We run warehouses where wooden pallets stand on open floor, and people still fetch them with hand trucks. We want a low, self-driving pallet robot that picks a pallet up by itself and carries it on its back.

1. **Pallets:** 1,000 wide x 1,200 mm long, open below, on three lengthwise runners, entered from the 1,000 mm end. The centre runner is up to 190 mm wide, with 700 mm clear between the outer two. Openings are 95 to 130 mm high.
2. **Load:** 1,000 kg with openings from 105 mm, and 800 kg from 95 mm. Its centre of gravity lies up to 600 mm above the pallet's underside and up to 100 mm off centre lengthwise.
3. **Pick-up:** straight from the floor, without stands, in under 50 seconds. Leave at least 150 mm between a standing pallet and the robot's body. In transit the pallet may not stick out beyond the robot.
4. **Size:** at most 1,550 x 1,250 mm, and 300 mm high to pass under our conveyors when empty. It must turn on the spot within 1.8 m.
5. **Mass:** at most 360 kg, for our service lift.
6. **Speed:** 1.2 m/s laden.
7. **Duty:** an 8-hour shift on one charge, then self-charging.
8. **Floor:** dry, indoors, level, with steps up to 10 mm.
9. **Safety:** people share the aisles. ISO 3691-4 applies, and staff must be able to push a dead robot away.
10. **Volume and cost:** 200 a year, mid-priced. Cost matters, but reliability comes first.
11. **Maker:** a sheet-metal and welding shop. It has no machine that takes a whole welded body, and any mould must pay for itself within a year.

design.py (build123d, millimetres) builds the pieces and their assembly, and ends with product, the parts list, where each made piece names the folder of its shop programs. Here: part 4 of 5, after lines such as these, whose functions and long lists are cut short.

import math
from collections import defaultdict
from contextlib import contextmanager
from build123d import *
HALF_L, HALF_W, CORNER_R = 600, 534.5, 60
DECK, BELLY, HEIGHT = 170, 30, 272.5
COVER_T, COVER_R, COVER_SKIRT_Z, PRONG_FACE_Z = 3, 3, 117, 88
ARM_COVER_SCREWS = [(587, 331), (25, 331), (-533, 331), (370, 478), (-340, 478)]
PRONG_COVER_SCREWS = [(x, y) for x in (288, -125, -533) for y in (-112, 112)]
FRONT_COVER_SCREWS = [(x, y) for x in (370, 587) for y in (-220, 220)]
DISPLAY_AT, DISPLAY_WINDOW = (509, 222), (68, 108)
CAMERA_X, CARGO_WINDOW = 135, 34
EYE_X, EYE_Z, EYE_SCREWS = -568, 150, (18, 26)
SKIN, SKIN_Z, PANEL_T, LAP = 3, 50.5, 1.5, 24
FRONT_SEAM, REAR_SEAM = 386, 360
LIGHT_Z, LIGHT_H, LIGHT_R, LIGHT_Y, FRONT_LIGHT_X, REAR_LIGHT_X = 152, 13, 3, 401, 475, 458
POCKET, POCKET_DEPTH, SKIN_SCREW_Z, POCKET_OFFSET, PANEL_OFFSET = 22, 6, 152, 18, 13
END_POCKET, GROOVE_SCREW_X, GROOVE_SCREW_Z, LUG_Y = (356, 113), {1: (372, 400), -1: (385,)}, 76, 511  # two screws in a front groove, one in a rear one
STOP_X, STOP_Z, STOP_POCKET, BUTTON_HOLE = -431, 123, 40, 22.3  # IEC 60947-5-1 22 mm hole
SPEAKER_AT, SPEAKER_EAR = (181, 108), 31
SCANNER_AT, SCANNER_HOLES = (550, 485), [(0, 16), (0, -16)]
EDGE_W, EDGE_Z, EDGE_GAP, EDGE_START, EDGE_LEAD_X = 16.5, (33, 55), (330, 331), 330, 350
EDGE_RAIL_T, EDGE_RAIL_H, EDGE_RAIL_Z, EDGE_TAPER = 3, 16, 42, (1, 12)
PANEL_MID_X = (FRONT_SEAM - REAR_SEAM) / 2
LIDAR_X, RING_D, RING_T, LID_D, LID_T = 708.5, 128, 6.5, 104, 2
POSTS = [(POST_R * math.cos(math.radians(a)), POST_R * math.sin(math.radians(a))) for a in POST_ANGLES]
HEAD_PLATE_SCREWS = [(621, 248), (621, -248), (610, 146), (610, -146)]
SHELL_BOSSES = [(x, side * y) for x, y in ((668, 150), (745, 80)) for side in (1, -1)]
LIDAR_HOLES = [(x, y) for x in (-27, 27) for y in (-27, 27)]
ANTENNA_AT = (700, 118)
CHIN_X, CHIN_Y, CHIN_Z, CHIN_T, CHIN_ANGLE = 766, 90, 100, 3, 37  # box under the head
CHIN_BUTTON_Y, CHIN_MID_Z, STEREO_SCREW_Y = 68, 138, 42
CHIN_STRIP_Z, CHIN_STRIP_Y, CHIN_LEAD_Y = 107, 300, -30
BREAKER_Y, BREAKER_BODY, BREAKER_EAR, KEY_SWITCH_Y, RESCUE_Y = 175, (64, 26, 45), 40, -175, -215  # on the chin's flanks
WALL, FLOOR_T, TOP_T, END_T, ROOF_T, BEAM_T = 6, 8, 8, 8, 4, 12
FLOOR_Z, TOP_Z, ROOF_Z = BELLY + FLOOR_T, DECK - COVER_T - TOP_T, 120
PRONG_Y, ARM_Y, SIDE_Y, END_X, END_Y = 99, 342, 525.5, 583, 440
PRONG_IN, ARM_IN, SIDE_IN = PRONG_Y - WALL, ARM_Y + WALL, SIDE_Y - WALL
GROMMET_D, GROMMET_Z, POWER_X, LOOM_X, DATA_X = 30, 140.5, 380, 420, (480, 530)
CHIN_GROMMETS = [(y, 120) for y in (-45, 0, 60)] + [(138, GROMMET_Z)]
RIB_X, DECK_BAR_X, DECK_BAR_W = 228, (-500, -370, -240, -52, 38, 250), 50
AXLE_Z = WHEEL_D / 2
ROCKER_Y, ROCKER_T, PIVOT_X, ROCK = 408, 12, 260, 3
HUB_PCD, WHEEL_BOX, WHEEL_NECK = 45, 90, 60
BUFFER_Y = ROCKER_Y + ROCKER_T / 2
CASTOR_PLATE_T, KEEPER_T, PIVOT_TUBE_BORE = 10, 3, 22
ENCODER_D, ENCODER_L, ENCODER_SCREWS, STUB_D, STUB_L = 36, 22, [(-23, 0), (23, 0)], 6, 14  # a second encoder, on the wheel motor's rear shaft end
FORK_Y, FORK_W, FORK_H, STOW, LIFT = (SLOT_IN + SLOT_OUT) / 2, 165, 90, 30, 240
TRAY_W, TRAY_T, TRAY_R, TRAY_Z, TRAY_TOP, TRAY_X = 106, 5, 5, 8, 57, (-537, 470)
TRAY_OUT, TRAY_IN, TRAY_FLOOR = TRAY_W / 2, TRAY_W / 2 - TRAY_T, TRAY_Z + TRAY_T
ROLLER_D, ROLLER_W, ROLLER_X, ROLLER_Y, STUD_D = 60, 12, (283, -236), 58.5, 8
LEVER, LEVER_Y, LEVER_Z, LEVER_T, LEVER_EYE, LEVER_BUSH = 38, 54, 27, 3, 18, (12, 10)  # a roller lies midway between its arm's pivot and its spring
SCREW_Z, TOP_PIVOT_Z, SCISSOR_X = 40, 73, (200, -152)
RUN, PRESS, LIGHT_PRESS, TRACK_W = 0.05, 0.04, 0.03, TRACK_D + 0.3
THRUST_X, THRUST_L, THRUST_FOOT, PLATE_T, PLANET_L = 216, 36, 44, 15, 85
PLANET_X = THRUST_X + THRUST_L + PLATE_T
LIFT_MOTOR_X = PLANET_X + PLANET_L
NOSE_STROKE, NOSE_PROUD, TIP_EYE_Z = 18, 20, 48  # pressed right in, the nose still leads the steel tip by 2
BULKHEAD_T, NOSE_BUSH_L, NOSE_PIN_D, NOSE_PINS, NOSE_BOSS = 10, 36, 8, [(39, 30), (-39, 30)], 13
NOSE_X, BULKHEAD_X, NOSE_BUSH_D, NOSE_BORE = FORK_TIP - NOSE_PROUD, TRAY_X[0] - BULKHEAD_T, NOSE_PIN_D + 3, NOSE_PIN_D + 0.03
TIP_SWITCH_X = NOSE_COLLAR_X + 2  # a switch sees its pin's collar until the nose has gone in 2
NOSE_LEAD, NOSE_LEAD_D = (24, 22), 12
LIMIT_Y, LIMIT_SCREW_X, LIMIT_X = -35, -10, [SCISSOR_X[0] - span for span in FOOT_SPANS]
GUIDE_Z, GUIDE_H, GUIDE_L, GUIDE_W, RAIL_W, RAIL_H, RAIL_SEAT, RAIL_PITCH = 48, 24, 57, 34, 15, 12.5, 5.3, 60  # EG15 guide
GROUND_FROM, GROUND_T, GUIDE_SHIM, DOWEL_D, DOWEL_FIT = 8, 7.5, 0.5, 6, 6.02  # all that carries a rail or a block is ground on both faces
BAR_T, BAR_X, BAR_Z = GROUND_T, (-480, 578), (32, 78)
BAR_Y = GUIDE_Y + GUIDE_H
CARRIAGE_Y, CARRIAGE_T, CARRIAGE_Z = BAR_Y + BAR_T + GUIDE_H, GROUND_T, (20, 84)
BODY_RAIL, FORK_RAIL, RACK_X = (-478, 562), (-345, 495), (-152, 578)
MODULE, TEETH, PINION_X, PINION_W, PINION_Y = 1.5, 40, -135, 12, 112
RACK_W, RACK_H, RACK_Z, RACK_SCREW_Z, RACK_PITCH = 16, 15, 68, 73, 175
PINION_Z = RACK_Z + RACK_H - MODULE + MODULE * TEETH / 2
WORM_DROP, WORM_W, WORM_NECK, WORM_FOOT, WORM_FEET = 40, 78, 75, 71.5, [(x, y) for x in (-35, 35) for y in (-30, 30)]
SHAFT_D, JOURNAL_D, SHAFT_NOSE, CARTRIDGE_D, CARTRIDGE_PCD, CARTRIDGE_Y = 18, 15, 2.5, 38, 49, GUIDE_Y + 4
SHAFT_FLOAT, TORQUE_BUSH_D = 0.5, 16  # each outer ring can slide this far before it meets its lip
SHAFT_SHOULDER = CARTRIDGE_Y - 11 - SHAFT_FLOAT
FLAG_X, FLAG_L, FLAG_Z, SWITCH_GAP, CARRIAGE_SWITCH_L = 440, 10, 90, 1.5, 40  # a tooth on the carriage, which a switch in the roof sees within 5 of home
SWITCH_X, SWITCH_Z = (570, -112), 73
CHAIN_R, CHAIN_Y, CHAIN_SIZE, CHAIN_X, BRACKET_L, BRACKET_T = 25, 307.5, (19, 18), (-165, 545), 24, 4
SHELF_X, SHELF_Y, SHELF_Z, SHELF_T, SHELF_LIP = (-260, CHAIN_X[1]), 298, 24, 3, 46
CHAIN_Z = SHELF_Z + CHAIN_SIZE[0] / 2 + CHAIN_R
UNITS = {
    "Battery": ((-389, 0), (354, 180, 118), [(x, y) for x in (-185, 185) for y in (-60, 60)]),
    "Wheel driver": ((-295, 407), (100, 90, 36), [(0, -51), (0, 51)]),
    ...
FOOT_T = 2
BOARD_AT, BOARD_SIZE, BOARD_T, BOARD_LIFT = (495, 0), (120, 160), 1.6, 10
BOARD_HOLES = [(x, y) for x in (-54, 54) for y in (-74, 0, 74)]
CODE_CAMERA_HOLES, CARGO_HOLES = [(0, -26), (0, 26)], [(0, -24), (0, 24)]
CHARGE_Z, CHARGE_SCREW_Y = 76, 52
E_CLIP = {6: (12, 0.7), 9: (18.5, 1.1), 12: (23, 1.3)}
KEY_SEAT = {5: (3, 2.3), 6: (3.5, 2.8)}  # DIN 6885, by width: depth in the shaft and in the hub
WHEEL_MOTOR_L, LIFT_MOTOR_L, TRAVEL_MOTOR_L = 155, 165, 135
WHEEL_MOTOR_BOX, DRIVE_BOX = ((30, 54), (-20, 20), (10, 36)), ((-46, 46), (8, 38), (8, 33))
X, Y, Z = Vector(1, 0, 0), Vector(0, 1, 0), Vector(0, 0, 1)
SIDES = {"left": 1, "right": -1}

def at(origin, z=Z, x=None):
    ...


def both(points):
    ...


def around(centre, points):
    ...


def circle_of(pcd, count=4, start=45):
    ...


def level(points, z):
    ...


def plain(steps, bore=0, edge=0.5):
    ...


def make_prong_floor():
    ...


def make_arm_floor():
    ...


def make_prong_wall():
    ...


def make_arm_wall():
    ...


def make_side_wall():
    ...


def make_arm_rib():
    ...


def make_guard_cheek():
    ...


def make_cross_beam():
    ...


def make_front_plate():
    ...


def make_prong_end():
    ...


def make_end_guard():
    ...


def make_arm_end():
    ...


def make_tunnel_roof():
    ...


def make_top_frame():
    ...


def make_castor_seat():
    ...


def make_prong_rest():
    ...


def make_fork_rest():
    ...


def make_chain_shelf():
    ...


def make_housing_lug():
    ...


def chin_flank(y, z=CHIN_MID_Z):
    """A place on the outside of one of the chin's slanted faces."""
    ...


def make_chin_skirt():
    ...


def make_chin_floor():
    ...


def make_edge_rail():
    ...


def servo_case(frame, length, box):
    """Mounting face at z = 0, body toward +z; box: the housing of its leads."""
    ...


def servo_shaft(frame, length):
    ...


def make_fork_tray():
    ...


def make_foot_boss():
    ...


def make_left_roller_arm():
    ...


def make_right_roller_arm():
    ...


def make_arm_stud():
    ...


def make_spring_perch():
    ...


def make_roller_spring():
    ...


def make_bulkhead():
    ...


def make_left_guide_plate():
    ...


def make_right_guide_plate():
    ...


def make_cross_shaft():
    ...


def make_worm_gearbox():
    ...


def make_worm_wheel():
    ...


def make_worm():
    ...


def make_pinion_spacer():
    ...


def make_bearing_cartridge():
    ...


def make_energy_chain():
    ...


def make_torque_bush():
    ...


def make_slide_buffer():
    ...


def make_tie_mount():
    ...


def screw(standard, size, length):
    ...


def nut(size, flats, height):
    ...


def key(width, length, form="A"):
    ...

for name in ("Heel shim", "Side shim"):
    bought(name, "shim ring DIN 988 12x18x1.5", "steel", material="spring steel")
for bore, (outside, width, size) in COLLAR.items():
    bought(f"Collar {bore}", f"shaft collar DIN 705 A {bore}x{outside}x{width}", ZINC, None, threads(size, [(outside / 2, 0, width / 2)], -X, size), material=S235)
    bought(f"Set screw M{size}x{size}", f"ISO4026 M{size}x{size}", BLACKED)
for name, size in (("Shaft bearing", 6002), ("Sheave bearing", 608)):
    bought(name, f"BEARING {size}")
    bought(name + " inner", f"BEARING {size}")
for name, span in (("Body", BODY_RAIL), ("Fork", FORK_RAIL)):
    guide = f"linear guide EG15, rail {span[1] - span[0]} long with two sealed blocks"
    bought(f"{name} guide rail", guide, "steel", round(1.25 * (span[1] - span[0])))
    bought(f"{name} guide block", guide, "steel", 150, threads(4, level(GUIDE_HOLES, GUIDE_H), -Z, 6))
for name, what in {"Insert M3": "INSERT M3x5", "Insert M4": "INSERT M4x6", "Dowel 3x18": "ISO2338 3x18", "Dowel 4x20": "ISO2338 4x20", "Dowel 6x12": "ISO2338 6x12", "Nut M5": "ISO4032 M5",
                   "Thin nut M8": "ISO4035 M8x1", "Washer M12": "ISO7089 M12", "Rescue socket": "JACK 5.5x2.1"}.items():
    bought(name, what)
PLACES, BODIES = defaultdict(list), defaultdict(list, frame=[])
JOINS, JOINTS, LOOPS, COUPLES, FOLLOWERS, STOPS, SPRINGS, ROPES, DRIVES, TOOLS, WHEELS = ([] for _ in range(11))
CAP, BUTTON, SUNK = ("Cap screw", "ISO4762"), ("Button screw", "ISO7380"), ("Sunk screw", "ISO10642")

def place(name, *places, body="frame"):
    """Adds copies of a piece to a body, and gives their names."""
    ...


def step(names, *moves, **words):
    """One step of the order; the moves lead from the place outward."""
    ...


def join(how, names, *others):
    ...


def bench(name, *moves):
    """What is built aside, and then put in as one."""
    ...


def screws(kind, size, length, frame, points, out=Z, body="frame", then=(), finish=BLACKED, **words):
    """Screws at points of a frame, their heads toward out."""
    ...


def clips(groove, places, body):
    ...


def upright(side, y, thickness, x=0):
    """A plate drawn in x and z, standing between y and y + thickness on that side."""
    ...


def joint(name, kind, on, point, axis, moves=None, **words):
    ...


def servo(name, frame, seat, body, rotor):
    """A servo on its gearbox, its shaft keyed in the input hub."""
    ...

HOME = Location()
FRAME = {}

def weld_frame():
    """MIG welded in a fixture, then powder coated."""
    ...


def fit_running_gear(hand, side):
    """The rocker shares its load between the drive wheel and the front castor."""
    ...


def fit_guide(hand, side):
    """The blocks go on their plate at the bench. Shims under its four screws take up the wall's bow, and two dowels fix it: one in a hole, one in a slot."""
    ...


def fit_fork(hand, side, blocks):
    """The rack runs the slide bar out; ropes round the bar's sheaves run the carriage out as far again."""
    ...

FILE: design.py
def fit_travel_and_forks():
    """One worm gearbox in the prong drives both forks' racks through a cross shaft."""
    spin, rotor, centre = "cross shaft", "travel rotor", Vector(PINION_X, 0, PINION_Z)
    phase = math.remainder(sum(RACK_X) / 2 - PINION_X, math.pi * MODULE) / (MODULE * TEETH / 2)
    tooth = Vector(math.sin(phase), 0, -math.cos(phase))
    motor_face = at(centre + (WORM_NECK, 0, -WORM_DROP), X)
    blocks = {side: fit_guide(hand, side) for hand, side in SIDES.items()}
    for hand, side in SIDES.items():
        join("glue", step(place("Slide buffer", at((END_X, side * (BAR_Y + BAR_T / 2), GUIDE_Z), X)), X * -10, Z * -60), FRAME["front"])
        seat = at(centre + Y * side * CARTRIDGE_Y, Y * -side, Z)
        with bench(f"{hand} shaft bearing", Y * side * 60, Z * 100):
            step(place("Bearing cartridge", seat))
            ring = seat * Pos(0, 0, 2 + SHAFT_FLOAT)
            step(place("Shaft bearing", ring) + place("Shaft bearing inner", ring, body=spin), Y * -side * 20)
        screws(SUNK, 4, 10, seat, circle_of(CARTRIDGE_PCD, 3, 0), -Z, then=(Y * side * 30, Z * 120))
        if side > 0:
            # The gearbox hangs on the shaft, 2 clear of the floor; rubber bushes take its torque.
            join("press", step(place("Torque bush", *[Pos(x, y, BELLY - 2) for x, y in around((PINION_X, 0), WORM_FEET)]), Z * -30), FRAME["floor"])
            with bench("travel drive", Z * 150):
                wheel, worm = place("Worm wheel", at(centre - Y * WORM_W / 2, Y, tooth.cross(Y)), body=spin), place("Worm", motor_face, body=rotor)
                step(place("Worm gearbox", Pos(centre)) + wheel + worm)
                motor = servo("Travel motor", 60, motor_face, "frame", rotor)
            screws(BUTTON, 6, 25, Pos(PINION_X, 0, BELLY - 2), WORM_FEET, -Z)
            with bench(spin, Y * -700):
                shaft = step(place("Cross shaft", at(centre - Y * (PINION_Y + PINION_W + E_CLIP[12][1] + RUN + SHAFT_NOSE), Y, tooth), body=spin))
                step(place("Key 6x50", at(centre + tooth * (SHAFT_D / 2 - KEY_SEAT[6][0]), tooth, Y), body=spin), tooth * 20)
    join("press", [f"Shaft bearing inner-{k}" for k in (1, 2)], shaft)
    for side in (1, -1):
        step(place("Pinion spacer", at(centre + Y * side * (SHAFT_SHOULDER + 9), Y * side), body=spin), Y * side * 40, Z * 100)
        step(place("Key 5x10", at(centre + tooth * (JOURNAL_D / 2 - 2.99) + Y * side * (PINION_Y + PINION_W / 2 - 1), tooth, Y), body=spin), tooth * 8, Y * side * 30, Z * 100)
    for x in SWITCH_X:
        step(place("Travel switch", at((x, RACK_W + 1.5 - BAR_Y, SWITCH_Z), Y)), Y * 25, Z * 120)
        step(place("Thin nut M8", at((x, -PRONG_IN, SWITCH_Z), Y)), Y * 25, Z * 120)
    for hand, side in SIDES.items():
        rack = fit_fork(hand, side, blocks[side])
        pinion = step(place("Pinion", at(centre + Y * side * PINION_Y, Y * side, tooth), body=spin), Y * side * 16.5, Z * 100)
        clips(12, [at(centre + Y * side * (PINION_Y + PINION_W), Y * side)], spin)
        travel, mm_a_degree = f"{hand} travel first stage", math.pi * MODULE * TEETH / 360
        if side > 0:
            COUPLES.insert(0, {"follows": spin, "drive": travel, "ratio": 1 / mm_a_degree, "between": pinion + rack})
            # The worm gearbox is rated 27 N m: 900 N on the two racks, and so 450 N on the two forks at twice the speed. The servo is limited to 45 N m there.
            DRIVES.append({"joint": travel, "by": motor, "rated": 900, "peak": 1500, "speed": 150, "brake": True})
        else:
            COUPLES.insert(1, {"follows": travel, "drive": spin, "ratio": mm_a_degree, "between": rack + pinion})
    joint(spin, "hinge", "frame", centre, Y)
    COUPLES.append({"follows": rotor, "drive": spin, "ratio": 60, "between": worm + wheel, "unit": True})


def fit_unit(name, z, side=1, *moves):
    (x, y), _, points = UNITS[name]
    seat = Pos(x, side * y, z)
    step(place(name, seat), *moves, Z * 150)
    screws(CAP, *((6, 10) if name == "Battery" else (4, 10) if z == FLOOR_Z else (4, 6)), seat, level(points, FOOT_T))


def fit_button(name, seat, wall, *then):
    step(place(name, seat), Plane(seat).z_dir * 45)
    step(place("Button nut", seat * Pos(0, 0, -wall - 4)), Plane(seat).z_dir * -40, *then)


def fit_electrics():
    for side in (1, -1):
        for y, xs, wall in ((PRONG_IN, (POWER_X, LOOM_X, *DATA_X), "prong"), (ARM_Y, (POWER_X, LOOM_X), "arm")):
            join("snap", step(place("Grommet", *[at((x, side * (y - 2), GROMMET_Z), Y * side) for x in xs]), Y * side * -15), FRAME[wall][side])
    join("snap", step(place("Thick grommet", *[at((END_X - 2, *p), X) for p in CHIN_GROMMETS]), X * -15), FRAME["front"])
    step(place("Code camera", Pos(CAMERA_X, 0, FLOOR_Z)), X * 70, Z * 150)
    screws(SUNK, 4, 16, Pos(CAMERA_X, 0, BELLY), CODE_CAMERA_HOLES, -Z)
    step(place("Cargo sensor", Pos(CAMERA_X, 0, TOP_Z)), Z * -10, X * 70, Z * 60)
    screws(SUNK, 4, 14, Pos(CAMERA_X, 0, TOP_Z + TOP_T), CARGO_HOLES)
    for name in ("Battery", "Contactor", "Fuse block", "Converter"):
        fit_unit(name, FLOOR_Z)
    fit_unit("Computer", ROOF_Z, 1, Y * 20)
    for name, z in (("Display", ROOF_Z), ("Safety controller", CHIN_Z)):
        fit_unit(name, z)
    board = Pos(*BOARD_AT, FLOOR_Z)
    step(place("Board spacer", *[board * Pos(p) for p in BOARD_HOLES]), Z * 150)
    step(place("Motion board", board * Pos(0, 0, BOARD_LIFT)), Z * 150)
    screws(CAP, 3, 16, board, level(BOARD_HOLES, BOARD_LIFT + BOARD_T))
    seat = at((END_X + END_T, 0, CHARGE_Z), X)
    step(place("Charge plate", seat), X * 200)
    screws(CAP, 5, 16, seat, [(side * CHARGE_SCREW_Y, 0, 9) for side in (1, -1)])
    seat = at((CHIN_X - CHIN_T, 0, CHIN_MID_Z), X)
    for side in (1, -1):
        fit_button("Push button", at((CHIN_X, side * CHIN_BUTTON_Y, CHIN_MID_Z), X), CHIN_T)
    socket, breaker = chin_flank(RESCUE_Y), chin_flank(BREAKER_Y)
    step(place("Rescue socket", socket), Plane(socket).z_dir * 45)
    step(place("Thin nut M8", socket * Pos(0, 0, -CHIN_T - 4)), Plane(socket).z_dir * -15, Y * 110, Z * 60)
    fit_button("Key switch", chin_flank(KEY_SWITCH_Y), CHIN_T, Y * 50, Z * 60)
    step(place("Breaker", breaker), Plane(breaker).z_dir * 80)
    screws(BUTTON, 4, 10, breaker, [(end * BREAKER_EAR, 0, FOOT_T) for end in (1, -1)])
    step(place("Stereo camera", seat), X * -40, Z * 60)
    screws(BUTTON, 4, 10, seat, [(side * STEREO_SCREW_Y, 0, CHIN_T) for side in (1, -1)])
    seat = at((SPEAKER_AT[0], -SIDE_IN, SPEAKER_AT[1]), Y)
    step(place("Speaker", seat), Y * 55, Z * 100)
    screws(CAP, 4, 8, seat, [(end * SPEAKER_EAR, 0, FOOT_T) for end in (1, -1)], then=(Y * 60, Z * 80))
    for side in (1, -1):
        fit_unit("Wheel driver", FLOOR_Z, side)
        seat = at((EYE_X, side * ARM_Y, EYE_Z), Y * -side)
        step(place("Slot eye", seat), Y * -side * 40, Z * 40)
        screws(CAP, 3, 8, seat, [(x, 0, 3) for x in EYE_SCREWS])
        for end in (1, -1):
            seat = Pos(end * SCANNER_AT[0], side * SCANNER_AT[1], TOP_Z)
            step(place("Corner scanner", seat), Y * side * 100)
            screws(SUNK, 4, 14, seat, level(SCANNER_HOLES, TOP_T))


def fit_skin():
    for hand, side in SIDES.items():
        for which, end, seam in (("Front", 1, FRONT_SEAM), ("Rear", -1, REAR_SEAM)):
            corner, out = at((0, 0, LIGHT_Z), Z * end * side, X * end), Vector(end, side, 0).normalized()
            with bench(f"{which.lower()} {hand} corner", out * 150):
                housing = step(place(f"{which} {hand} housing", HOME))
                window = join("glue", step(place(f"{which} lens", corner), out * -8, Z * 40), housing)
                join("glue", step(place("Light strip", corner), out * -8, Z * 40), window)
                if end < 0:
                    fit_button("Stop button", at((STOP_X, side * (HALF_W - POCKET_DEPTH), STOP_Z), Y * side), SKIN)
            in_groove = [(end * x, side * (LUG_Y + SKIN), GROOVE_SCREW_Z) for x in GROOVE_SCREW_X[end]]
            screws(BUTTON, 5, 10, HOME, [(end * (seam + POCKET_OFFSET), side * (HALF_W - POCKET_DEPTH), SKIN_SCREW_Z), *in_groove], Y * side)
            screws(BUTTON, 5, 10, HOME, [(end * (HALF_L - POCKET_DEPTH), side * END_POCKET[0], END_POCKET[1])], X * end)
        join("glue", step(place("Panel spacer", at((PANEL_MID_X, side * SIDE_Y, SKIN_SCREW_Z), Y * side)), Y * side * 40), FRAME["outer"][side])
        step(place("Plain panel" if side > 0 else "Side panel", upright(side, HALF_W - PANEL_T, PANEL_T)), Y * side * 40)
        screws(BUTTON, 5, 16, HOME, [(x, side * HALF_W, SKIN_SCREW_Z) for x in (FRONT_SEAM - PANEL_OFFSET, PANEL_MID_X, PANEL_OFFSET - REAR_SEAM)], Y * side)
        join("glue", step(place("Side strip", at((0, 0, sum(EDGE_Z) / 2), Z * side)), Z * -60), FRAME["rail", side])
    join("glue", step(place("Chin strip", Pos(0, 0, CHIN_STRIP_Z)), X * 60), FRAME["skirt"])
    join("glue", step(place("Front strip", Pos(0, 0, sum(EDGE_Z) / 2)), Z * -60), FRAME["rail", 1], FRAME["rail", -1])


def fit_head_and_deck():
    with bench("head", Z * 60):
        plate = step(place("Head plate", Pos(0, 0, DECK - COVER_T)))
        step(place("Lidar", Pos(LIDAR_X, 0, DECK)), Z * 30)
        screws(SUNK, 4, 10, Pos(LIDAR_X, 0, DECK - COVER_T), LIDAR_HOLES, -Z)
        join("glue", step(place("Antenna", *[Pos(*p, DECK) for p in both([ANTENNA_AT])]), Z * 30), plate)
        with bench("head shell", Z * 120):
            shell = step(place("Head shell", Pos(0, 0, DECK)))
            # The knurled inserts are set with heat
            join("press", step(place("Insert M4", *[at(p, -Z) for p in level(SHELL_BOSSES, DECK)]), Z * -20), shell)
            join("press", step(place("Insert M3", *[Pos(LIDAR_X + x, y, HEIGHT - RING_T) for x, y in POSTS]), Z * 50), shell)
        screws(SUNK, 4, 10, Pos(0, 0, DECK - COVER_T), SHELL_BOSSES, -Z)
        ring = step(place("Guard ring", Pos(LIDAR_X, 0, HEIGHT - RING_T)), Z * 20)
        screws(SUNK, 3, 12, Pos(LIDAR_X, 0, HEIGHT), POSTS)
        join("glue", step(place("Guard lid", Pos(LIDAR_X, 0, HEIGHT - LID_T)), Z * 20), ring)
    screws(SUNK, 4, 8, Pos(0, 0, DECK), HEAD_PLATE_SCREWS)
    for name, spot in (("Left cover", HOME), ("Right cover", HOME), ("Front cover", Pos(0, 0, DECK - COVER_T))):
        step(place(name, spot), Z * 120)
    with bench("prong cover", Z * 120):
        cover = step(place("Prong cover", HOME))
        join("weld", step(place("Deck bar", *[Pos(x, 0, TOP_Z) for x in DECK_BAR_X]), Z * -100), cover)  # stitched
    screws(SUNK, 4, 8, Pos(0, 0, DECK), both(ARM_COVER_SCREWS) + PRONG_COVER_SCREWS + FRONT_COVER_SCREWS)
    join("glue", step(place("Deck strip", *[at((0, 0, DECK - COVER_T * (side > 0)), Z * side) for side in (1, -1)]), Z * 20), FRAME["top"])


# ---------------------------------------------------------------- wiring
# Rails
#   50.4 V, 37 A: battery (50 A fuse inside) > 40 A isolator and breaker on the chin's left flank, clear of any load > contactor > fuse block.
#     One 20 A fuse feeds each wheel driver (17 A), and through it that side's lift servo (12 A, by the energy chain), which works only while
#     the wheels stand; a 10 A fuse feeds the travel servo (6 A). The charging plate goes to the BMS's fused port, which is dead until the robot is docked.
#   24 V, 4.2 A: converter (6.2 A; 7.5 A fuse, ahead of the contactor) > motion board J1 > 6.3 A fuse > a resettable fuse for each header.
#     J2, J3 (an arm's scanners and lights) and J7, J8 (its wheel driver, brake and second encoder) take up to 0.7 A each, on 1.1 A fuses that hold 0.85 A at 50 C.
#   3.3 V, 0.1 A: made on the motion board for its processor, gyro and CAN transceiver.
# Motors: each wheel motor has a phase-and-brake lead to its driver, and a lead from its absolute encoder, which gives the rotor's angle at power-up.
#   The other three servos hold their own drive, brake output and encoder. All five take their orders over CAN
# Stop circuit, all on the safety controller (J4, J9):
#   Speed: it compares each driver's copy of the motor's encoder (SPEED) with a second encoder that is wired straight to it (CHECK); a difference is a stop.
#   Fields: from the speed, the racks' HOME and OUT, and the job asked over CAN, it picks one of six field sets by two of the
#     four FIELD lines: fast ahead, slow ahead, reverse, turn, pallet (forks and pallet cut out) and charger; the last two only under 0.3 m/s.
#   Forks home: the racks (HOME) and both carriages (FORK_L, FORK_R) must agree before a load is lowered or the robot drives off, so a failed rope shows.
#   Warning field: each scanner has a WARN line and a processor pin of its own; any one that falls has the motion board slow to 0.3 m/s.
#   Protective field: SAFE falls, the wheel and travel drives brake on their motors (1.5 m/s2: 75 N m a wheel and 0.48 m from 1.2 m/s, laden), and STO and
#     the brakes follow at rest, or at once if the speed doesn't fall. The robot goes on by itself 2 s after the field is clear.
#   Stop buttons (two channels), the four strips and the fork noses stop it in the same way, then drop the contactor until the reset button is pressed.
#     A nose's two switches are two channels (TIP), fed from the two test-pulse outputs. It has 16 of stroke left once they open; at 300 mm/s the fork
#     runs 6 in the 20 ms of reaction and 7.5 in the 50 ms quick stop.
#   Recovery: the key switch, or 24 V at the rescue socket if the battery is off, opens both wheel brakes (RELEASE) and holds STO.
HARNESSES = []
FIELDS = [f"FIELD{k}" for k in range(1, 5)]


def fused(socket, net):
    return f"{net}_{socket}" if net == "+24V" else net


def arm_pins(n, stop_from, stop_to, *last):
    return ["+24V"] * 3 + ["GND"] * 2 + [f"WARN_F{n}", f"WARN_R{n}", *FIELDS] + [f"STOP_{c}{k}" for c in "AB" for k in (stop_from, stop_to)] + \
        [f"SCAN_{end}{n}{k}" for end in "FR" for k in (1, 2)] + [f"EDGE_{n}", "LIGHT_G", "LIGHT_R", *last]


def nose_nets(n):
    return ["STOP_A0", f"TIP_{n}1", "STOP_B0", f"TIP_{n}2"]


def drive_pins(n):
    return ["+24V"] * 3 + ["GND"] * 3 + ["RELEASE", "CANH", "CANL", "STO1", "STO2", "SAFE", f"EYE_{n}", f"FORK_{n}"] + \
        [f"{source}_{n}{track}" for source in ("SPEED", "CHECK") for track in "AB"] + nose_nets(n)


SOCKETS = {  # Micro-Fit headers of the motion board: place on the board, and the net of each pin
    "J1": ((-36, 0), ["VIN", "GND"]),
    "J2": ((-40, 44), arm_pins("L", 0, 1, "EDGE_F", "GND")),
    "J3": ((-40, -44), arm_pins("R", 1, 2, "SPK_P", "SPK_N")),
    "J4": ((18, 48), ["+24V", "GND", "STO1", "STO2", "STOP_A0", "STOP_A2", "STOP_B0", "STOP_B2", *[f"SCAN_{end}{n}{k}" for n in "LR" for end in "FR" for k in (1, 2)],
                      "EDGE_L", "EDGE_R", "EDGE_F", "RESET", "COIL", "SAFE"]),
    "J5": ((10, -58), ["+24V"] * 3 + ["GND"] * 4 + ["CANH", "CANL", "CANH", "CANL", "STO1", "STO2", "SAFE", "COIL", "CARGO", "HOME", "OUT", "WAKE_A", "WAKE_B"]),
    "J6": ((14, -20), ["+24V", "+24V", "GND", "GND", "CANH", "CANL", "SPK_P", "SPK_N", "RESET", "+24V", "WAKE_A", "WAKE_B", "EDGE_C", "GND"]),
    "J7": ((-15, 56), drive_pins("L")),
    "J8": ((-15, -56), drive_pins("R")),
    "J9": ((42, 52), ["CANH", "CANL", *FIELDS, *[f"{source}_{n}{track}" for n in "LR" for source in ("SPEED", "CHECK") for track in "AB"],
                      *[f"TIP_{n}{k}" for n in "LR" for k in (1, 2)], "HOME", "OUT", "FORK_L", "FORK_R", "EDGE_C", "RELEASE"]),
    "J10": ((42, -58), ["+24V", "GND", "RELEASE", "RELEASE"]),
}
COLOURS = {"+24V": "brown", "VIN": "brown", "GND": "blue", "LIGHT_G": "green", "LIGHT_R": "red", "STO1": "yellow", "STO2": "orange"}
CORES = ("white", "brown", "green", "yellow", "grey", "pink", "blue", "red", "black")  # DIN 47100
LEAD_SIZES = {2: 2.6, 3: 2.9, 4: 3.2, 6: 3.8, 8: 4.3}  # over the jacket, by the number of cores
DRIVER_TOP, CONTACTOR_TOP, FUSE_TOP = (FLOOR_Z + UNITS[name][1][2] for name in ("Wheel driver", "Contactor", "Fuse block"))
PORT_Y, PORT_Z = UNITS["Computer"][0][1] + UNITS["Computer"][1][1] / 2, ROOF_Z + 18
BATTERY_FACE = UNITS["Battery"][0][0] + UNITS["Battery"][1][0] / 2
SIGNAL_LANE, POWER_LANE, SOCKET_Y, SOCKET_Z, LOOP_X, LOOP_Z = 505, 491, 39, 19, 420, 24


def tie(host, point, normal, along, d, body="frame", away=None):
    """A tie mount stuck to a face, and the hold of the bundle that lies on it."""
    mount = join("glue", step(place("Tie mount", at(point, normal, along), body=body), normal * 8, away or (Z * -200 if normal.Z < 0 else Z * 200)), host)
    return {"tie": mount[0], "at": tuple(Vector(point) + normal * (4 + d / 2)), "along": tuple(Vector(along).normalized())}


def breakout(point, along):
    return {"at": tuple(point), "along": tuple(Vector(along).normalized())}


def end(copy, by, point, out, row=None, **words):
    return {"on": copy, "by": by, "at": tuple(Vector(point)), "out": tuple(out), **({"row": tuple(row)} if row else {}), **words}


class Harness:
    def __init__(self, name, after="Front strip-1", socket=None, **ends):
        self.name, self.ends, self.holds, self.runs, self.wires, self.cables = name, ends, {}, [], [], []
        if socket:
            self.plug("board", socket)
        HARNESSES.append({"name": name, "after": after, "ends": ends, "holds": self.holds, "runs": self.runs, "wires": self.wires, "cables": self.cables})

    def plug(self, name, socket):
        """An end on one of the board's headers; the signals that follow start there."""
        self.board, self.socket, self.nets = name, socket, SOCKETS[socket][1]
        self.ends[name] = {"board": "Motion board-1", "ref": socket, "fitted_in_place": True, "keyed": "label and length"}

    def run(self, *way, **words):
        """Ends, holds and leading points in turn."""
        stops, via = [p for p in way if isinstance(p, str)], []
        for p in way:
            via.append(p if isinstance(p, str) else tuple(p))
            if isinstance(p, str) and p != stops[-1]:
                via.append(self.length(p, stops[stops.index(p) + 1]))
        self.runs.append({"via": via, **words})

    def length(self, a, b):
        """Between ties in a row the bundle is drawn nearly taut."""
        cut = CUT_LIST.get(self.name, {}).get(b, 0)
        if not cut and all("tie" in self.holds.get(name, ()) for name in (a, b)):
            gap = Vector(self.holds[a]["at"]) - Vector(self.holds[b]["at"])
            if gap.cross(Vector(self.holds[a]["along"])).length < 2:
                return round(gap.length) + 1
        return cut

    def signals(self, unit, *nets, first=1, amps=0.2, size="AWG24"):
        """Wires from the board's header to a unit's pins in turn; (net, n) takes that net's n-th pin."""
        for pin, net in enumerate(nets, first):
            net, pick = net if isinstance(net, tuple) else (net, 0)
            self.wires.append([fused(self.socket, net), f"{self.board}.{self.pin(net, pick)}", f"{unit}.{pin}", f"{size} {COLOURS.get(net, 'white')}", amps])

    def multicore(self, unit, kind, d, *nets, first=1, amps=0.2):
        """The same as the cores of one cable."""
        picks = [net if isinstance(net, tuple) else (net, 0) for net in nets]
        self.cables.append({"kind": f"{len(nets)}x0.14 {kind}", "d": d, "from": self.board, "to": unit,
                            "cores": [[fused(self.socket, net), str(self.pin(net, pick)), str(pin), colour, amps] for pin, ((net, pick), colour) in enumerate(zip(picks, CORES), first)]})

    def lead(self, unit, *nets, **words):
        """The thin jacketed lead of a sensor, a button, a light or a group of signals."""
        self.multicore(unit, "cable", LEAD_SIZES[len(nets)], *nets, **words)

    def pin(self, net, pick=0):
        return [k for k, own in enumerate(self.nets, 1) if own == net][pick]

    def bus(self, unit, pick=0):
        self.cables.append({"kind": "2x0.14 screened twisted pair cable", "d": 3.4, "from": self.board, "to": unit,
                            "cores": [[net, str(self.pin(net, pick)), str(k), colour, 0.05] for k, net, colour in ((1, "CANH", "yellow"), (2, "CANL", "green"))]})

    def supply(self, a, b, size, amps, net="+48V"):
        self.wires += [[net, f"{a}.1", f"{b}.1", f"{size} red silicone", amps], ["0V", f"{a}.2", f"{b}.2", f"{size} black silicone", amps]]

    def cable(self, kind, d, a, b, nets=(), amps=0.2, first=1, onto=1):
        cores = [[net, str(first + k), str(onto + k), colour, amps] for k, (net, colour) in enumerate(zip(nets, CORES))]
        self.cables.append({"kind": kind, "d": d, "from": a, "to": b, **({"cores": cores} if cores else {"amps": amps})})


def fork_lanes(fork, side, tray, base):
    """Ties along both walls of a tray; those by its outer wall also carry the nose's two loops from end to end."""
    lanes = {1: (-440, -290, -190, -40, 90, 180, 290), -1: (-440, -290, -190, -50, 110, 180, 290)}
    return {way: {f"t{k}": tie([base], (fork * Pos(xs[k], way * 37, TRAY_FLOOR)).position, Z, X, 4.4, tray)
                  for k in range(3 if way < 0 < side else 0, len(xs))} for way, xs in lanes.items()}


def inline(host, point, out, mate):
    """One half of a four-pin plug pair in a nose's loops."""
    return end(host, "JST SM 4", point, out, Z, mates=mate, fitted_in_place=True)


def wire_fork(hand, side, fork, lanes, motor, after):
    n, spot = 1 + (side < 0), lambda *p: tuple((fork * Pos(*p)).position)
    inputs = lambda way: end(motor, f"Micro-Fit 2x{2 + (way < 0)}", spot(LIFT_MOTOR_X + DRIVE_BOX[2][0], way * SOCKET_Y, SCREW_Z + SOCKET_Z), -X, Z, fitted_in_place=True)
    under_block = lambda way: ["servo", "t6", spot(PLANET_X, way * 38, 17.5), spot(THRUST_X, way * 37, 17.5), "t5", "t4"]
    tip = Harness(f"{hand.title()} fork tip", after, servo=inputs(1), eye=end(f"Tip eye-{n}", "JST GH 3", spot(NOSE_X + 9, 12, TIP_EYE_Z - 9), -Z))
    tip.holds.update(lanes[1])
    tip.run(*under_block(1), "t3", "t2", "t1", "t0")
    tip.run(*(["split"] if side > 0 else ["t0", spot(-480, 32, 15), spot(-510, 27, 17)]), spot(TRAY_X[0] + 4, *NOSE_LEAD), spot(TRAY_X[0] - 13, *NOSE_LEAD), "eye")
    limits = Harness(f"{hand.title()} lift limits", after, servo=inputs(-1),
                     **{name: end(f"Limit switch-{2 * n - 1 + k}", "lead", spot(LIMIT_X[k] + 8, LIMIT_Y, TRAY_FLOOR + KEEPER_T + 2), X) for k, name in enumerate(("low", "high"))})
    limits.holds.update(lanes[-1])
    limits.run(*under_block(-1), spot(LIMIT_X[1], -43, 18), "t3", *["t2", "t1", "t0"] * (side < 0))
    limits.run("t4", "high")
    limits.run("t3", "low")
    # The eye moves with the nose, on loose fine-stranded wires
    tip.wires += [[net, f"servo.{pin}", f"eye.{pin}", f"AWG26 {colour} flex", 0.05] for pin, net, colour in ((1, "IO_24V", "brown"), (2, "IO_0V", "blue"), (3, "EYE", "black"))]
    for unit, first in (("low", 1), ("high", 4)):
        limits.cable("3x0.1 sensor cable", 2.2, "servo", unit, ("IO_24V", "IO_0V", unit.upper()), 0.05, first)
    # Each of the nose's two switches has its own loop, and both leave the fork by one plug
    loom = tip if side > 0 else limits
    loom.ends.update({name: end(f"Tip switch-{2 * n - 1 + k}", "lead", spot(TIP_SWITCH_X - 8, NOSE_PINS[k][0], TRAY_FLOOR + 2), -X) for k, name in enumerate(("near", "far"))},
                     loop=inline(f"Fork tray-{n}", spot(LOOP_X, side * SOCKET_Y, LOOP_Z), -X, f"{hand.title()} fork feed.nose"))
    loom.holds["split"] = breakout(spot(TIP_SWITCH_X - 4, side * 18, TRAY_FLOOR + 2.5), X)
    loom.run("t0", spot(-480, side * 29, 14.6), "split", "near")
    loom.run("split", "far")
    loom.run("t6", "loop")
    for switch, k in (("near", 0), ("far", 2)):
        loom.cable("2x0.14 sensor cable", 2.2, "loop", switch, nose_nets(hand[0].upper())[k:k + 2], 0.05, k + 1)

def wire_arm(hand, side):
    n, letter, title = 1 + (side < 0), hand[0].upper(), hand.title()
    spot = lambda x, y, z: (x, side * y, z)
    out, driver, roof, top = Y * side, f"Wheel driver-{n}", FRAME["roof"][side], FRAME["top"]
    port = lambda by, x, y, **words: end(driver, by, spot(x, y, DRIVER_TOP), Z, Y, fitted_in_place=True, keyed="label and length", **words)
    through, loop = lambda x, y: spot(x, y, GROMMET_Z), spot(-352, 420, TOP_Z - 5)

    loom = Harness(f"{title} arm loom", socket=f"J{n + 1}", driver=port("Micro-Fit 2x5", -330, 438), nose=inline(top[0], loop, out, f"{title} fork feed.loop"),
                   stop=end(f"Stop button-{n}", "screw", spot(STOP_X, HALF_W - POCKET_DEPTH - 32, STOP_Z), -out, X, pitch=5.5),
                   edge=end(f"Side strip-{n}", "M5 2", spot(-EDGE_LEAD_X, HALF_W, EDGE_RAIL_Z), -out), eye=end(f"Slot eye-{n}", "M5 3", spot(EYE_X, ARM_Y, EYE_Z - 2), out))
    loom.holds.update(r1=tie(roof, spot(LOOM_X, 165, ROOF_Z), Z, Y, 16), r2=tie(roof, spot(LOOM_X, 280, ROOF_Z), Z, Y, 16),
                      merge=breakout(spot(LOOM_X + 18, 58, 122), (-0.6, side * 0.6, 1)), fork=breakout(spot(LOOM_X, 440, 149), Y))
    lane = {f"t{k}": tie(top, spot(x, SIGNAL_LANE, TOP_Z), -Z, X, d, away=X * (400 if x > 0 else -400) if abs(x) > 150 else None)
            for k, (x, d) in enumerate(((335, 14), (187, 14), (50, 14), (-95, 14), (-240, 14), (-375, 10.5), (-455, 8.5)))}
    loom.holds.update(lane)
    loom.run("board", "merge")
    loom.run("merge", through(LOOM_X, PRONG_Y), "r1", "r2", through(LOOM_X, ARM_Y), "fork", spot(400, 492, 150), *lane, cover="braid")
    for k, (name, way, hold) in enumerate((("front", 1, "fork"), ("rear", -1, "t6"))):
        loom.ends[f"{name}_scanner"] = end(f"Corner scanner-{2 * n - 1 + k}", "lead", spot(way * (SCANNER_AT[0] - 25), SCANNER_AT[1], 140), X * -way)
        loom.ends[f"{name}_light"] = end(f"Light strip-{2 * n - 1 + k}", "lead", spot(way * 500, HALF_W - SKIN - 4.5, LIGHT_Z), -out)
        loom.run(hold, f"{name}_scanner")
        loom.run(hold, f"{name}_light")
        loom.multicore(f"{name}_scanner", "cable", 4.8, "GND", "+24V", *[f"SCAN_{name[0].upper()}{letter}{channel}" for channel in (1, 2)], f"WARN_{name[0].upper()}{letter}", *FIELDS)
        loom.lead(f"{name}_light", ("+24V", 1 + k), "LIGHT_G", "LIGHT_R")
    loom.run("t4", spot(-345, 490, 100), "edge")
    loom.run("t5", spot(-420, 470, 145), "stop")
    loom.run("t6", spot(-505, 470, 150), spot(-535, 420, 148), "eye")
    loom.lead("stop", *[net for net in loom.nets if net.startswith("STOP")])
    loom.lead("edge", f"EDGE_{letter}", ("GND", 1))
    if side > 0:
        loom.ends["front_edge"] = end("Front strip-1", "M5 2", (EDGE_LEAD_X, HALF_W, EDGE_RAIL_Z), -Y)
        loom.run("t0", (305, 505, 120), (340, 500, 60), "front_edge")
        loom.lead("front_edge", "EDGE_F", ("GND", 2))
    else:
        loom.ends["speaker"] = end("Speaker-1", "lead", (SPEAKER_AT[0] + 15, 15 - SIDE_IN, SPEAKER_AT[1]), X)
        loom.run("t0", "speaker", cover="twisted")
        loom.signals("speaker", "SPK_P", "SPK_N", amps=0.8)
    loom.plug("drive", f"J{n + 6}")
    lead_x, lead_y = -WHEEL_NECK - WHEEL_MOTOR_BOX[2][1], ROCKER_Y + ROCKER_T + WHEEL_BOX / 2
    loom.ends.update(check=end(f"Speed encoder-{n}", "M8 4", spot(-WHEEL_NECK - WHEEL_MOTOR_L - ENCODER_L, lead_y + 6, AXLE_Z + 8), -X),
                     carriage=end(f"Carriage switch-{n}", "lead", spot(FLAG_X, CARRIAGE_Y + CARRIAGE_T / 2, FLAG_Z + SWITCH_GAP + CARRIAGE_SWITCH_L), Z))
    for a, b in (("merge", "drive"), ("t4", "driver"), ("t4", "nose"), ("t5", "check")):
        loom.run(a, b)
    loom.run("r1", spot(FLAG_X - 8, 208, 142), spot(FLAG_X, 186, 160), "carriage")
    loom.bus("driver")
    loom.signals("driver", "+24V", "GND", "RELEASE", first=3, amps=0.6)
    loom.multicore("driver", "screened cable", 4.2, "STO1", "STO2", "SAFE", f"SPEED_{letter}A", f"SPEED_{letter}B", first=6)
    loom.lead("nose", *nose_nets(letter))
    loom.multicore("check", "screened robot cable", 3.8, ("+24V", 1), ("GND", 1), f"CHECK_{letter}A", f"CHECK_{letter}B")
    loom.lead("eye", ("+24V", 2), ("GND", 2), f"EYE_{letter}")
    loom.lead("carriage", ("+24V", 2), ("GND", 2), f"FORK_{letter}")

    feed = Harness(f"{title} arm supply", fuse=end("Fuse block-1", "screw", spot(322, 48, FUSE_TOP), Z, Y, pitch=8), driver=port("XT60", -296, 438))
    feed.holds.update(r1=tie(roof, spot(POWER_X + 8, 165, ROOF_Z), Z, Y, 9), r2=tie(roof, spot(POWER_X + 8, 280, ROOF_Z), Z, Y, 9))
    lane = {f"t{k}": tie(top, spot(x, POWER_LANE, TOP_Z), -Z, X, 9, away=X * -200 if x > 150 else None) for k, x in enumerate((316, 204, 70, -55, -180))}
    feed.holds.update(lane, bridge=tie(top, spot(POWER_X, BUFFER_Y, TOP_Z), -Z, Y, 9))
    feed.run("fuse", spot(350, 48, 106), spot(376, 64, 126), through(POWER_X, PRONG_Y), "r1", "r2", through(POWER_X, ARM_Y), "bridge", spot(364, 468, 151), *lane, "driver")
    feed.supply("fuse", "driver", "AWG12", 17)

    phases = Harness(f"{title} wheel motor", motor=end(f"Wheel motor-{n}", "lead", spot(lead_x, lead_y + 2, AXLE_Z + 48), -X),
                     driver=end(driver, "screw", spot(-300, UNITS["Wheel driver"][0][1] + UNITS["Wheel driver"][1][1] / 2, DRIVER_TOP - 10), out, X, pitch=6))
    phases.holds["t0"] = tie(FRAME["outer"][side], spot(-262, SIDE_IN, 108), -out, (1, 0, 1), 8.7, away=out * -100)
    phases.run("motor", spot(-200, 490, 130), "t0", "driver", cover="sleeve")
    phases.wires += [[net, f"motor.{k}", f"driver.{k}", wire, amps] for k, (net, wire, amps) in enumerate(
        (("U", "AWG14 red silicone", 19), ("V", "AWG14 white silicone", 19), ("W", "AWG14 black silicone", 19), ("BRAKE_P", "AWG22 brown silicone", 0.5), ("BRAKE_N", "AWG22 blue silicone", 0.5)), 1)]
    encoder = Harness(f"{title} wheel encoder", motor=end(f"Wheel motor-{n}", "lead", spot(lead_x, lead_y - 13, AXLE_Z + 48), -X), driver=port("Micro-Fit 2x3", -260, 388))
    encoder.run("motor", spot(-205, 412, 138), "driver")
    encoder.cable("6x0.14 screened robot cable", 4.6, "motor", "driver", ("ENC_5V", "ENC_0V", "CLOCK_P", "CLOCK_N", "DATA_P", "DATA_N"))

    socket = lambda by, z: end(f"Lift motor-{n}", by, spot(LIFT_MOTOR_X + DRIVE_BOX[2][1], FORK_Y + SOCKET_Y + 1, STOW + SCREW_Z + z), X, Y, fitted_in_place=True)
    chain = Harness(f"{title} fork feed", feed=port("XT60", -300, 408), bus=port("Micro-Fit 2x2", -330, 408), power=socket("XT60", 13), control=socket("Micro-Fit 2x2", 26),
                    loop=inline(top[0], loop, -out, f"{title} arm loom.nose"),
                    nose=inline(f"Fork tray-{n}", spot(LOOP_X, FORK_Y + SOCKET_Y, STOW + LOOP_Z), X, f"{title} {'fork tip' if side > 0 else 'lift limits'}.loop"))
    comb = lambda host, x, z: {"tie": f"{host}-{n}", "at": spot(x - BRACKET_L / 2, CHAIN_Y, z), "along": tuple(X)}
    chain.holds.update(split=breakout(spot(-285, 362, 106), (-0.4, side, 0.8)), shelf=tie(FRAME["shelf", side], spot(-240, 326, SHELF_Z), Z, (1, -0.3 * side, 0), 8, away=Z * 60),
                       fixed=comb("Energy chain", CHAIN_X[0], CHAIN_Z - CHAIN_R), moving=comb("Chain bracket", CHAIN_X[1], CHAIN_Z + CHAIN_R))
    chain.run("feed", "split", "shelf", "fixed")
    chain.run("fixed", "moving", chain=True)
    for hold, names in (("split", ("bus", "loop")), ("moving", ("power", "control", "nose"))):
        for name in names:
            chain.run(hold, name)
    chain.supply("feed", "power", "AWG14", 12)
    chain.cable("2x0.14 screened robot cable", 3.2, "bus", "control", ("CANH", "CANL"), 0.05)
    chain.cable("2x0.14 robot cable", LEAD_SIZES[2], "bus", "control", ("STO1", "STO2"), 0.05, first=3, onto=3)
    chain.cable("4x0.14 robot cable", LEAD_SIZES[4], "loop", "nose", nose_nets(letter), 0.05)


def wire_middle():
    wall = lambda side, x, z, d: tie(FRAME["prong"][side], (x, side * PRONG_IN, z), Y * -side, X, d)
    screw_on = lambda unit, x, y, z, **words: end(unit + "-1", "screw", (x, y, z), Z, Y, **words)
    travel = lambda by, side: end("Travel motor-1", by, (PINION_X + WORM_NECK + DRIVE_BOX[2][1], side * (SOCKET_Y + 1), PINION_Z - WORM_DROP + SOCKET_Z), X, Z)

    pole = lambda x: end("Breaker-1", "screw", (chin_flank(BREAKER_Y) * Pos(x, 0, -BREAKER_BODY[2])).position, -Plane(chin_flank(BREAKER_Y)).z_dir, Z)
    main = Harness("Battery leads", battery=end("Battery-1", "SB50", (BATTERY_FACE, 64, 84), X, Y), line=pole(14), load=pole(-14),
                   plus=screw_on("Contactor", 200, -35, CONTACTOR_TOP), minus=screw_on("Fuse block", 287, 52, FUSE_TOP))
    main.holds.update({f"t{k}": wall(1, x, z, 9) for k, (x, z) in enumerate(((-50, 90), (90, 104), (230, 104), (330, 104), (460, 104)))},
                      split=breakout((END_X + 26, *CHIN_GROMMETS[-1]), X))
    main.run("battery", "t0", "t1", "t2", "t3", "t4", (515, 66, 124), (DATA_X[1], PRONG_Y, GROMMET_Z), (548, 132, GROMMET_Z), "split", "line")
    main.run("split", "load")
    main.run("t2", "minus")
    main.run("t2", (196, 40, 122), "plus")
    main.wires += [["BAT", "battery.1", "line.1", "AWG10 red silicone", 40], ["MAIN", "load.1", "plus.1", "AWG10 red silicone", 40],
                   ["0V", "battery.2", "minus.1", "AWG10 black silicone", 40]]
    for name, net, size, amps, a, b in (("Standby link", "MAIN", "AWG10", 4, ("Contactor", 214, -22, CONTACTOR_TOP), ("Fuse block", 287, 24, FUSE_TOP)),
                                        ("Contactor link", "+48V", "AWG10", 40, ("Contactor", 230, -45, CONTACTOR_TOP), ("Fuse block", 287, -45, FUSE_TOP))):
        link = Harness(name, a=screw_on(*a), b=screw_on(*b))
        link.run("a", "b")
        link.wires.append([net, "a.1", "b.1", f"{size} red silicone", amps])
    charge = Harness("Charge leads", battery=end("Battery-1", "XT60", (BATTERY_FACE, 76, 146), X, Y, fitted_in_place=True), plate=end("Charge plate-1", "lead", (END_X - 2, 0, CHARGE_Z), -X))
    charge.holds.update({f"t{k}": wall(1, x, z, 9) for k, (x, z) in enumerate(((-120, 146), (-45, 146), (60, 146), (230, 76), (372, 76), (500, 76)))})
    charge.run("battery", "t0", "t1", "t2", (145, 72, 108), "t3", "t4", "t5", (550, 60, 76), (552, 15, 76), "plate")
    charge.supply("battery", "plate", "AWG12", 20, "CHARGE")
    feed = Harness("Travel supply", fuse=screw_on("Fuse block", 290, -8, FUSE_TOP, pitch=8), servo=travel("XT30", 1))
    feed.holds["t0"] = tie(FRAME["floor"], (90, 44, FLOOR_Z), Z, X, 5)
    feed.run("fuse", (268, 5, 98), (235, 18, 50), (170, 38, 45), "t0", "servo")
    feed.supply("fuse", "servo", "AWG16", 6)
    (x, _), (length, _, height), _ = UNITS["Converter"]
    standby = Harness("Converter supply", fuse=screw_on("Fuse block", 322, 0, FUSE_TOP, pitch=8), unit=screw_on("Converter", x - 16, 0, FLOOR_Z + height, pitch=8))
    standby.run("fuse", "unit")
    standby.supply("fuse", "unit", "AWG18", 3, "STANDBY")
    logic = Harness("Board supply", socket="J1", unit=screw_on("Converter", x + 16, 0, FLOOR_Z + height, pitch=8))
    logic.run("board", "unit")
    logic.signals("unit", "VIN", "GND", amps=4.2, size="AWG18")

    loom = Harness("Prong loom", socket="J5", servo=travel("Micro-Fit 2x3", -1), battery=end("Battery-1", "Micro-Fit 2x2", (BATTERY_FACE, -62, 86), X, Y, keyed="length"),
                   coil=end("Contactor-1", "lead", (243, -55, 62), X), camera=end("Code camera-1", "lead", (CAMERA_X, -32, 80), -Y), cargo=end("Cargo sensor-1", "lead", (CAMERA_X, -30, TOP_Z - 14), -Y),
                   **{name: end(f"Travel switch-{k + 1}", "lead", (SWITCH_X[k], RACK_W + 31.5 - BAR_Y, SWITCH_Z), Y) for k, name in enumerate(("home", "out"))})
    loom.holds.update({f"t{k}": wall(-1, x, 86, d) for k, (x, d) in enumerate(((405, 8.5), (310, 8.5), (195, 8), (60, 7), (-50, 5.5)))})
    loom.run("board", (470, -80, 96), *loom.holds, cover="braid")
    for hold, unit in (("board", "home"), ("t1", "coil"), ("t2", "camera"), ("t2", "cargo"), ("t3", "servo"), ("t4", "battery"), ("t4", "out")):
        loom.run(hold, unit)
    loom.bus("servo")
    loom.bus("battery", 1)
    loom.lead("servo", "STO1", "STO2", "SAFE", ("GND", 3), first=3)
    loom.lead("battery", "WAKE_A", "WAKE_B", first=3)
    loom.lead("coil", "COIL", "GND")
    loom.lead("camera", "+24V", "GND")
    loom.lead("cargo", ("+24V", 1), ("GND", 1), "CARGO")
    for name in ("home", "out"):
        loom.lead(name, ("+24V", 2), ("GND", 2), name.upper())


def wire_front():
    port = lambda by, x, z=PORT_Z: end("Computer-1", by, (x, PORT_Y, z), Y, X, keyed="label")
    near, far = [(x, -PRONG_Y + WALL / 2, GROMMET_Z) for x in DATA_X]
    right, middle, left = [(END_X + END_T / 2, *p) for p in CHIN_GROMMETS[:3]]
    beside = lambda point, *shift: Vector(point) + shift

    (x, y), (length, _, _), _ = UNITS["Safety controller"]
    inputs = lambda by, shift: end("Safety controller-1", by, (x - length / 2, y + shift, CHIN_Z + 15), -X, Y)
    safety = Harness("Safety loom", socket="J4", unit=inputs("Micro-Fit 2x11", -21))
    safety.run("board", beside(left, 0, -4, 3), "unit")
    safety.signals("unit", "+24V", "GND", amps=0.5)
    for first, last in ((3, 8), (9, 16), (17, 22)):
        safety.lead("unit", *safety.nets[first - 1:last], first=first, amps=0.5)
    fields = Harness("Field loom", socket="J9", unit=inputs("Micro-Fit 2x12", 23))
    fields.run("board", beside(left, 0, 5, -4), "unit")
    fields.bus("unit")
    for kind, d, first, last in (("cable", 3.2, 3, 6), ("screened cable", 4.8, 7, 14), ("cable", 3.2, 15, 18), ("cable", 3.8, 19, 24)):
        fields.multicore("unit", kind, d, *fields.nets[first - 1:last], first=first)
    behind = lambda unit, by, y, depth, **words: end(unit, by, (chin_flank(y) * Pos(0, 0, -depth)).position, -Plane(chin_flank(y)).z_dir, Z, **words)
    rescue = Harness("Brake release", socket="J10", key=behind("Key switch-1", "screw", KEY_SWITCH_Y, 32, pitch=8), jack=behind("Rescue socket-1", "solder", RESCUE_Y, 13, pitch=4))
    rescue.holds["t0"] = tie(FRAME["chin"], (632, -105, CHIN_Z), Z, Y, 4)
    rescue.run("board", beside(right, 0, -2, -8), "t0", "key")
    rescue.run("t0", "jack")
    rescue.signals("key", "+24V", "RELEASE", amps=1, size="AWG22")
    rescue.signals("jack", ("RELEASE", 1), "GND", amps=1, size="AWG22")
    loom = Harness("Head loom", socket="J6", computer=port("Micro-Fit 2x3", 464), lidar=end("Lidar-1", "lead", (LIDAR_X, 8, DECK), -Z),
                   edge=end("Chin strip-1", "M5 2", (CHIN_X, CHIN_LEAD_Y, CHIN_STRIP_Z), -X),
                   **{name: end(f"Push button-{k}", "lead", (CHIN_X - 32, side * CHIN_BUTTON_Y, CHIN_MID_Z), -X) for k, name, side in ((1, "reset", 1), (2, "power", -1))})
    loom.holds["t0"] = tie(FRAME["chin"], (640, -12, CHIN_Z), Z, X, 4)
    loom.run("board", (490, -50, 130), beside(near, -6, 0, 0), "computer", cover="braid")
    loom.run("board", beside(middle, 0, 0, -6), "t0", "lidar")
    loom.run("t0", (690, 10, 135), "reset")
    loom.run("t0", "power")
    loom.run("t0", "edge")
    loom.bus("computer")
    loom.signals("computer", "+24V", "GND", "SPK_P", "SPK_N", first=3, amps=1.2, size="AWG22")
    loom.lead("lidar", ("+24V", 1), ("GND", 1))
    loom.lead("reset", ("+24V", 2), "RESET")
    loom.lead("power", "WAKE_A", "WAKE_B")
    loom.lead("edge", "EDGE_C", ("GND", 2))

    def data(name, kind, d, socket, unit, *way, **holds):
        line = Harness(name, computer=socket, unit=unit)
        line.holds.update(holds)
        line.run("computer", *way, "unit")
        line.cable(kind, d, "computer", "unit", amps=0.5)

    rail = lambda x: tie(FRAME["prong"][-1], (x, -PRONG_IN, 106), Y, X, 3.8)
    data("Code camera data", "Cat6 slim", 3.8, port("RJ45", 483), end("Code camera-1", "lead", (CAMERA_X + 25, -22, 92), X),
         beside(near, 5, 0, 0), (478, -66, 136), (450, -82, 112), "t0", "t1", (205, -72, 102), t0=rail(390), t1=rail(270))
    data("Lidar data", "Cat6 slim", 3.8, port("RJ45", 501), end("Lidar-1", "lead", (LIDAR_X, -8, DECK), -Z), beside(far, -6, 0, -4), (540, -20, 128), beside(middle, 0, 0, 5), (680, -8, 128))
    data("Display data", "USB cable", 3.5, port("USB-C", 518), end("Display-1", "USB-C", (DATA_X[0] + 2, DISPLAY_AT[1] - 62, GROMMET_Z), -Y, X),
         beside(far, -5, 0, 5), (DATA_X[0], PRONG_Y, GROMMET_Z))
    data("Stereo camera data", "USB cable", 3.5, port("USB-C", 533), end("Stereo camera-1", "USB-C", (CHIN_X - CHIN_T - 22, -36, CHIN_MID_Z), -X, Y),
         beside(far, 2, 0, -5), beside(right, 0, 5, 0))
    for k, side in ((1, 1), (2, -1)):
        data(f"Antenna lead {k}", "coax", 1.8, port("SMA", 547, PORT_Z + 7 * side), end(f"Antenna-{k}", "lead", (ANTENNA_AT[0], side * ANTENNA_AT[1], DECK), -Z),
             beside(far, 7, 0, 4 * side), beside(right, 0, -4, 5 * side), (660, side * 50 - 30, 140))


def fit_wiring():
    for hand, side in SIDES.items():
        wire_arm(hand, side)
    wire_middle()
    wire_front()


CUT_LIST = {  # free length of each stretch, by the end or hold that it leads to
    **{f"{hand} {name}": lengths for hand in ("Left", "Right") for name, lengths in {
        "fork feed": {"split": 60, "shelf": 105, "bus": 80, "loop": 100, "fixed": 67, "moving": 812, "power": 165, "control": 160, "nose": 135},
        "arm loom": {"merge": 65, "drive": 80, "r1": 125, "fork": 164, "t3": 145.3, "t0": 130, "driver": 155, "nose": 150, "edge": 200, "stop": 105, "rear_scanner": 80,
                     "rear_light": 60, "eye": 195, "front_edge": 150, "speaker": 155, "front_scanner": 125, "front_light": 130, "check": 225, "carriage": 130},
        "arm supply": {"r1": 190, "t0": 116, "driver": 160, "bridge": 138},
        "wheel motor": {"t0": 184, "driver": 95},
        "wheel encoder": {"driver": 215},
        "lift limits": {"t6": 85, "high": 50, "low": 60, "loop": 126, "split": 78, "near": 72, "far": 36}}.items()},
    "Left fork tip": {"t6": 85, "loop": 126, "split": 78, "eye": 80, "near": 36, "far": 72},
    "Right fork tip": {"t6": 85, "eye": 151},
    "Battery leads": {"t0": 140, "t1": 145, "minus": 85, "plus": 160, "split": 215, "line": 54, "load": 68},
    "Standby link": {"b": 120},
    "Contactor link": {"b": 88},
    "Charge leads": {"t0": 85, "t3": 195, "plate": 145},
    "Travel supply": {"t0": 260, "servo": 125},
    "Converter supply": {"unit": 75},
    "Board supply": {"unit": 70},
    "Prong loom": {"servo": 105, "battery": 165, "out": 80, "camera": 100, "cargo": 125, "coil": 90, "t0": 130, "home": 100},
    "Safety loom": {"unit": 160},
    "Field loom": {"unit": 135},
    "Brake release": {"t0": 150, "key": 85, "jack": 125},
    "Head loom": {"computer": 250, "t0": 165, "lidar": 145, "reset": 145, "power": 125, "edge": 110},
    "Code camera data": {"t0": 255, "unit": 150},
    "Lidar data": {"unit": 395},
    "Display data": {"unit": 355},
    "Stereo camera data": {"unit": 320},
    "Antenna lead 1": {"unit": 415},
    "Antenna lead 2": {"unit": 350},
}


def lay_out():
    weld_frame()
    fit_wiring()
    fit_travel_and_forks()
    for hand, side in SIDES.items():
        fit_running_gear(hand, side)
    fit_electrics()
    fit_skin()
    fit_head_and_deck()


def copies(name, piece):
    return [spot * piece for spot in PLACES[name]]


def from_the_frame(body="frame"):
    return [j for own in JOINTS if own["on"] == body for j in (own, *from_the_frame(own["moves"]))]


def lifts(height):
    return {f"{hand} lift": height for hand in SIDES}


if __name__ == "__main__":
    lay_out()
    assembly = Compound(children=[
        *copies("Prong floor", make_prong_floor()),  # Prong floor
        *copies("Front plate", make_front_plate()),  # Front plate
        *copies("Prong wall", make_prong_wall()),  # Prong wall
        *copies("Arm wall", make_arm_wall()),  # Arm wall
        *copies("Arm floor", make_arm_floor()),  # Arm floor
        *copies("Side wall", make_side_wall()),  # Side wall
        *copies("Arm end", make_arm_end()),  # Arm end
        *copies("Arm rib", make_arm_rib()),  # Arm rib
        *copies("Guard cheek", make_guard_cheek()),  # Guard cheek
        *copies("Castor seat", make_castor_seat()),  # Castor seat
        *copies("Tunnel roof", make_tunnel_roof()),  # Tunnel roof
        *copies("Chain shelf", make_chain_shelf()),  # Chain shelf
        *copies("Prong rest", make_prong_rest()),  # Prong rest
        *copies("Fork rest", make_fork_rest()),  # Fork rest
        *copies("Housing lug", make_housing_lug()),  # Housing lug
        *copies("Prong end", make_prong_end()),  # Prong end
        *copies("Cross beam", make_cross_beam()),  # Cross beam
        *copies("Top frame", make_top_frame()),  # Top frame
        *copies("Chin skirt", make_chin_skirt()),  # Chin skirt
        *copies("Chin floor", make_chin_floor()),  # Chin floor
        *copies("Edge rail", make_edge_rail()),  # Edge rail
        *copies("Tie mount", make_tie_mount()),  # Tie mount
        *copies("Left guide plate", make_left_guide_plate()),  # Left guide plate
        *copies("Right guide plate", make_right_guide_plate()),  # Right guide plate
        *copies("Dowel 6x12", plain([(DOWEL_D, 12)], edge=0.6)),  # Dowel 6x12
        *copies("Guide shim", plain([(12, GUIDE_SHIM)], 6, 0)),  # Guide shim
        *copies("Cap screw M6x14", screw("ISO4762", 6, 14)),  # Cap screw M6x14
        *copies("End guard", make_end_guard()),  # End guard
        *copies("Slide buffer", make_slide_buffer()),  # Slide buffer
        *copies("Bearing cartridge", make_bearing_cartridge()),  # Bearing cartridge
        *copies("Shaft bearing", plain([(32, 9)], 21, 0.3)),  # Shaft bearing
        *copies("Shaft bearing inner", plain([(20.4, 9)], 15, 0)),  # Shaft bearing inner
        *copies("Cap screw M4x10", screw("ISO4762", 4, 10)),  # Cap screw M4x10
        *copies("Worm wheel", make_worm_wheel()),  # Worm wheel
        *copies("Worm", make_worm()),  # Worm
        *copies("Worm gearbox", make_worm_gearbox()),  # Worm gearbox
        *copies("Travel motor", servo_case(60, TRAVEL_MOTOR_L, DRIVE_BOX)),  # Travel motor
        *copies("Travel motor shaft", servo_shaft(60, TRAVEL_MOTOR_L)),  # Travel motor shaft
        *copies("Cap screw M5x16", screw("ISO4762", 5, 16)),  # Cap screw M5x16
        *copies("Torque bush", make_torque_bush()),  # Torque bush
        *copies("Button screw M6x25", screw("ISO7380", 6, 25)),  # Button screw M6x25
        *copies("Cross shaft", make_cross_shaft()),  # Cross shaft
        *copies("Key 6x50", key(6, 50)),  # Key 6x50
        *copies("Pinion spacer", make_pinion_spacer()),  # Pinion spacer
        *copies("Key 5x10", key(5, 10, "B")),  # Key 5x10
        *copies("Travel switch", plain([(8, 30)])),  # Travel switch
        *copies("Thin nut M8", nut(8, 13, 4)),  # Thin nut M8
        *copies("Energy chain", make_energy_chain()),  # Energy chain
        *copies("Sunk screw M4x10", screw("ISO10642", 4, 10)),  # Sunk screw M4x10
        *copies("Fork tray", make_fork_tray()),  # Fork tray
        *copies("Bulkhead", make_bulkhead()),  # Bulkhead
        *copies("Foot boss", make_foot_boss()),  # Foot boss
        *copies("Arm stud", make_arm_stud()),  # Arm stud
        *copies("Spring perch", make_spring_perch()),  # Spring perch
        *copies("Left roller arm", make_left_roller_arm()),  # Left roller arm
        *copies("Right roller arm", make_right_roller_arm()),  # Right roller arm
        *copies("Roller arm bush", plain([LEVER_BUSH], STUD_D, 0.3)),  # Roller arm bush
        *copies("Roller spring", make_roller_spring()),  # Roller spring
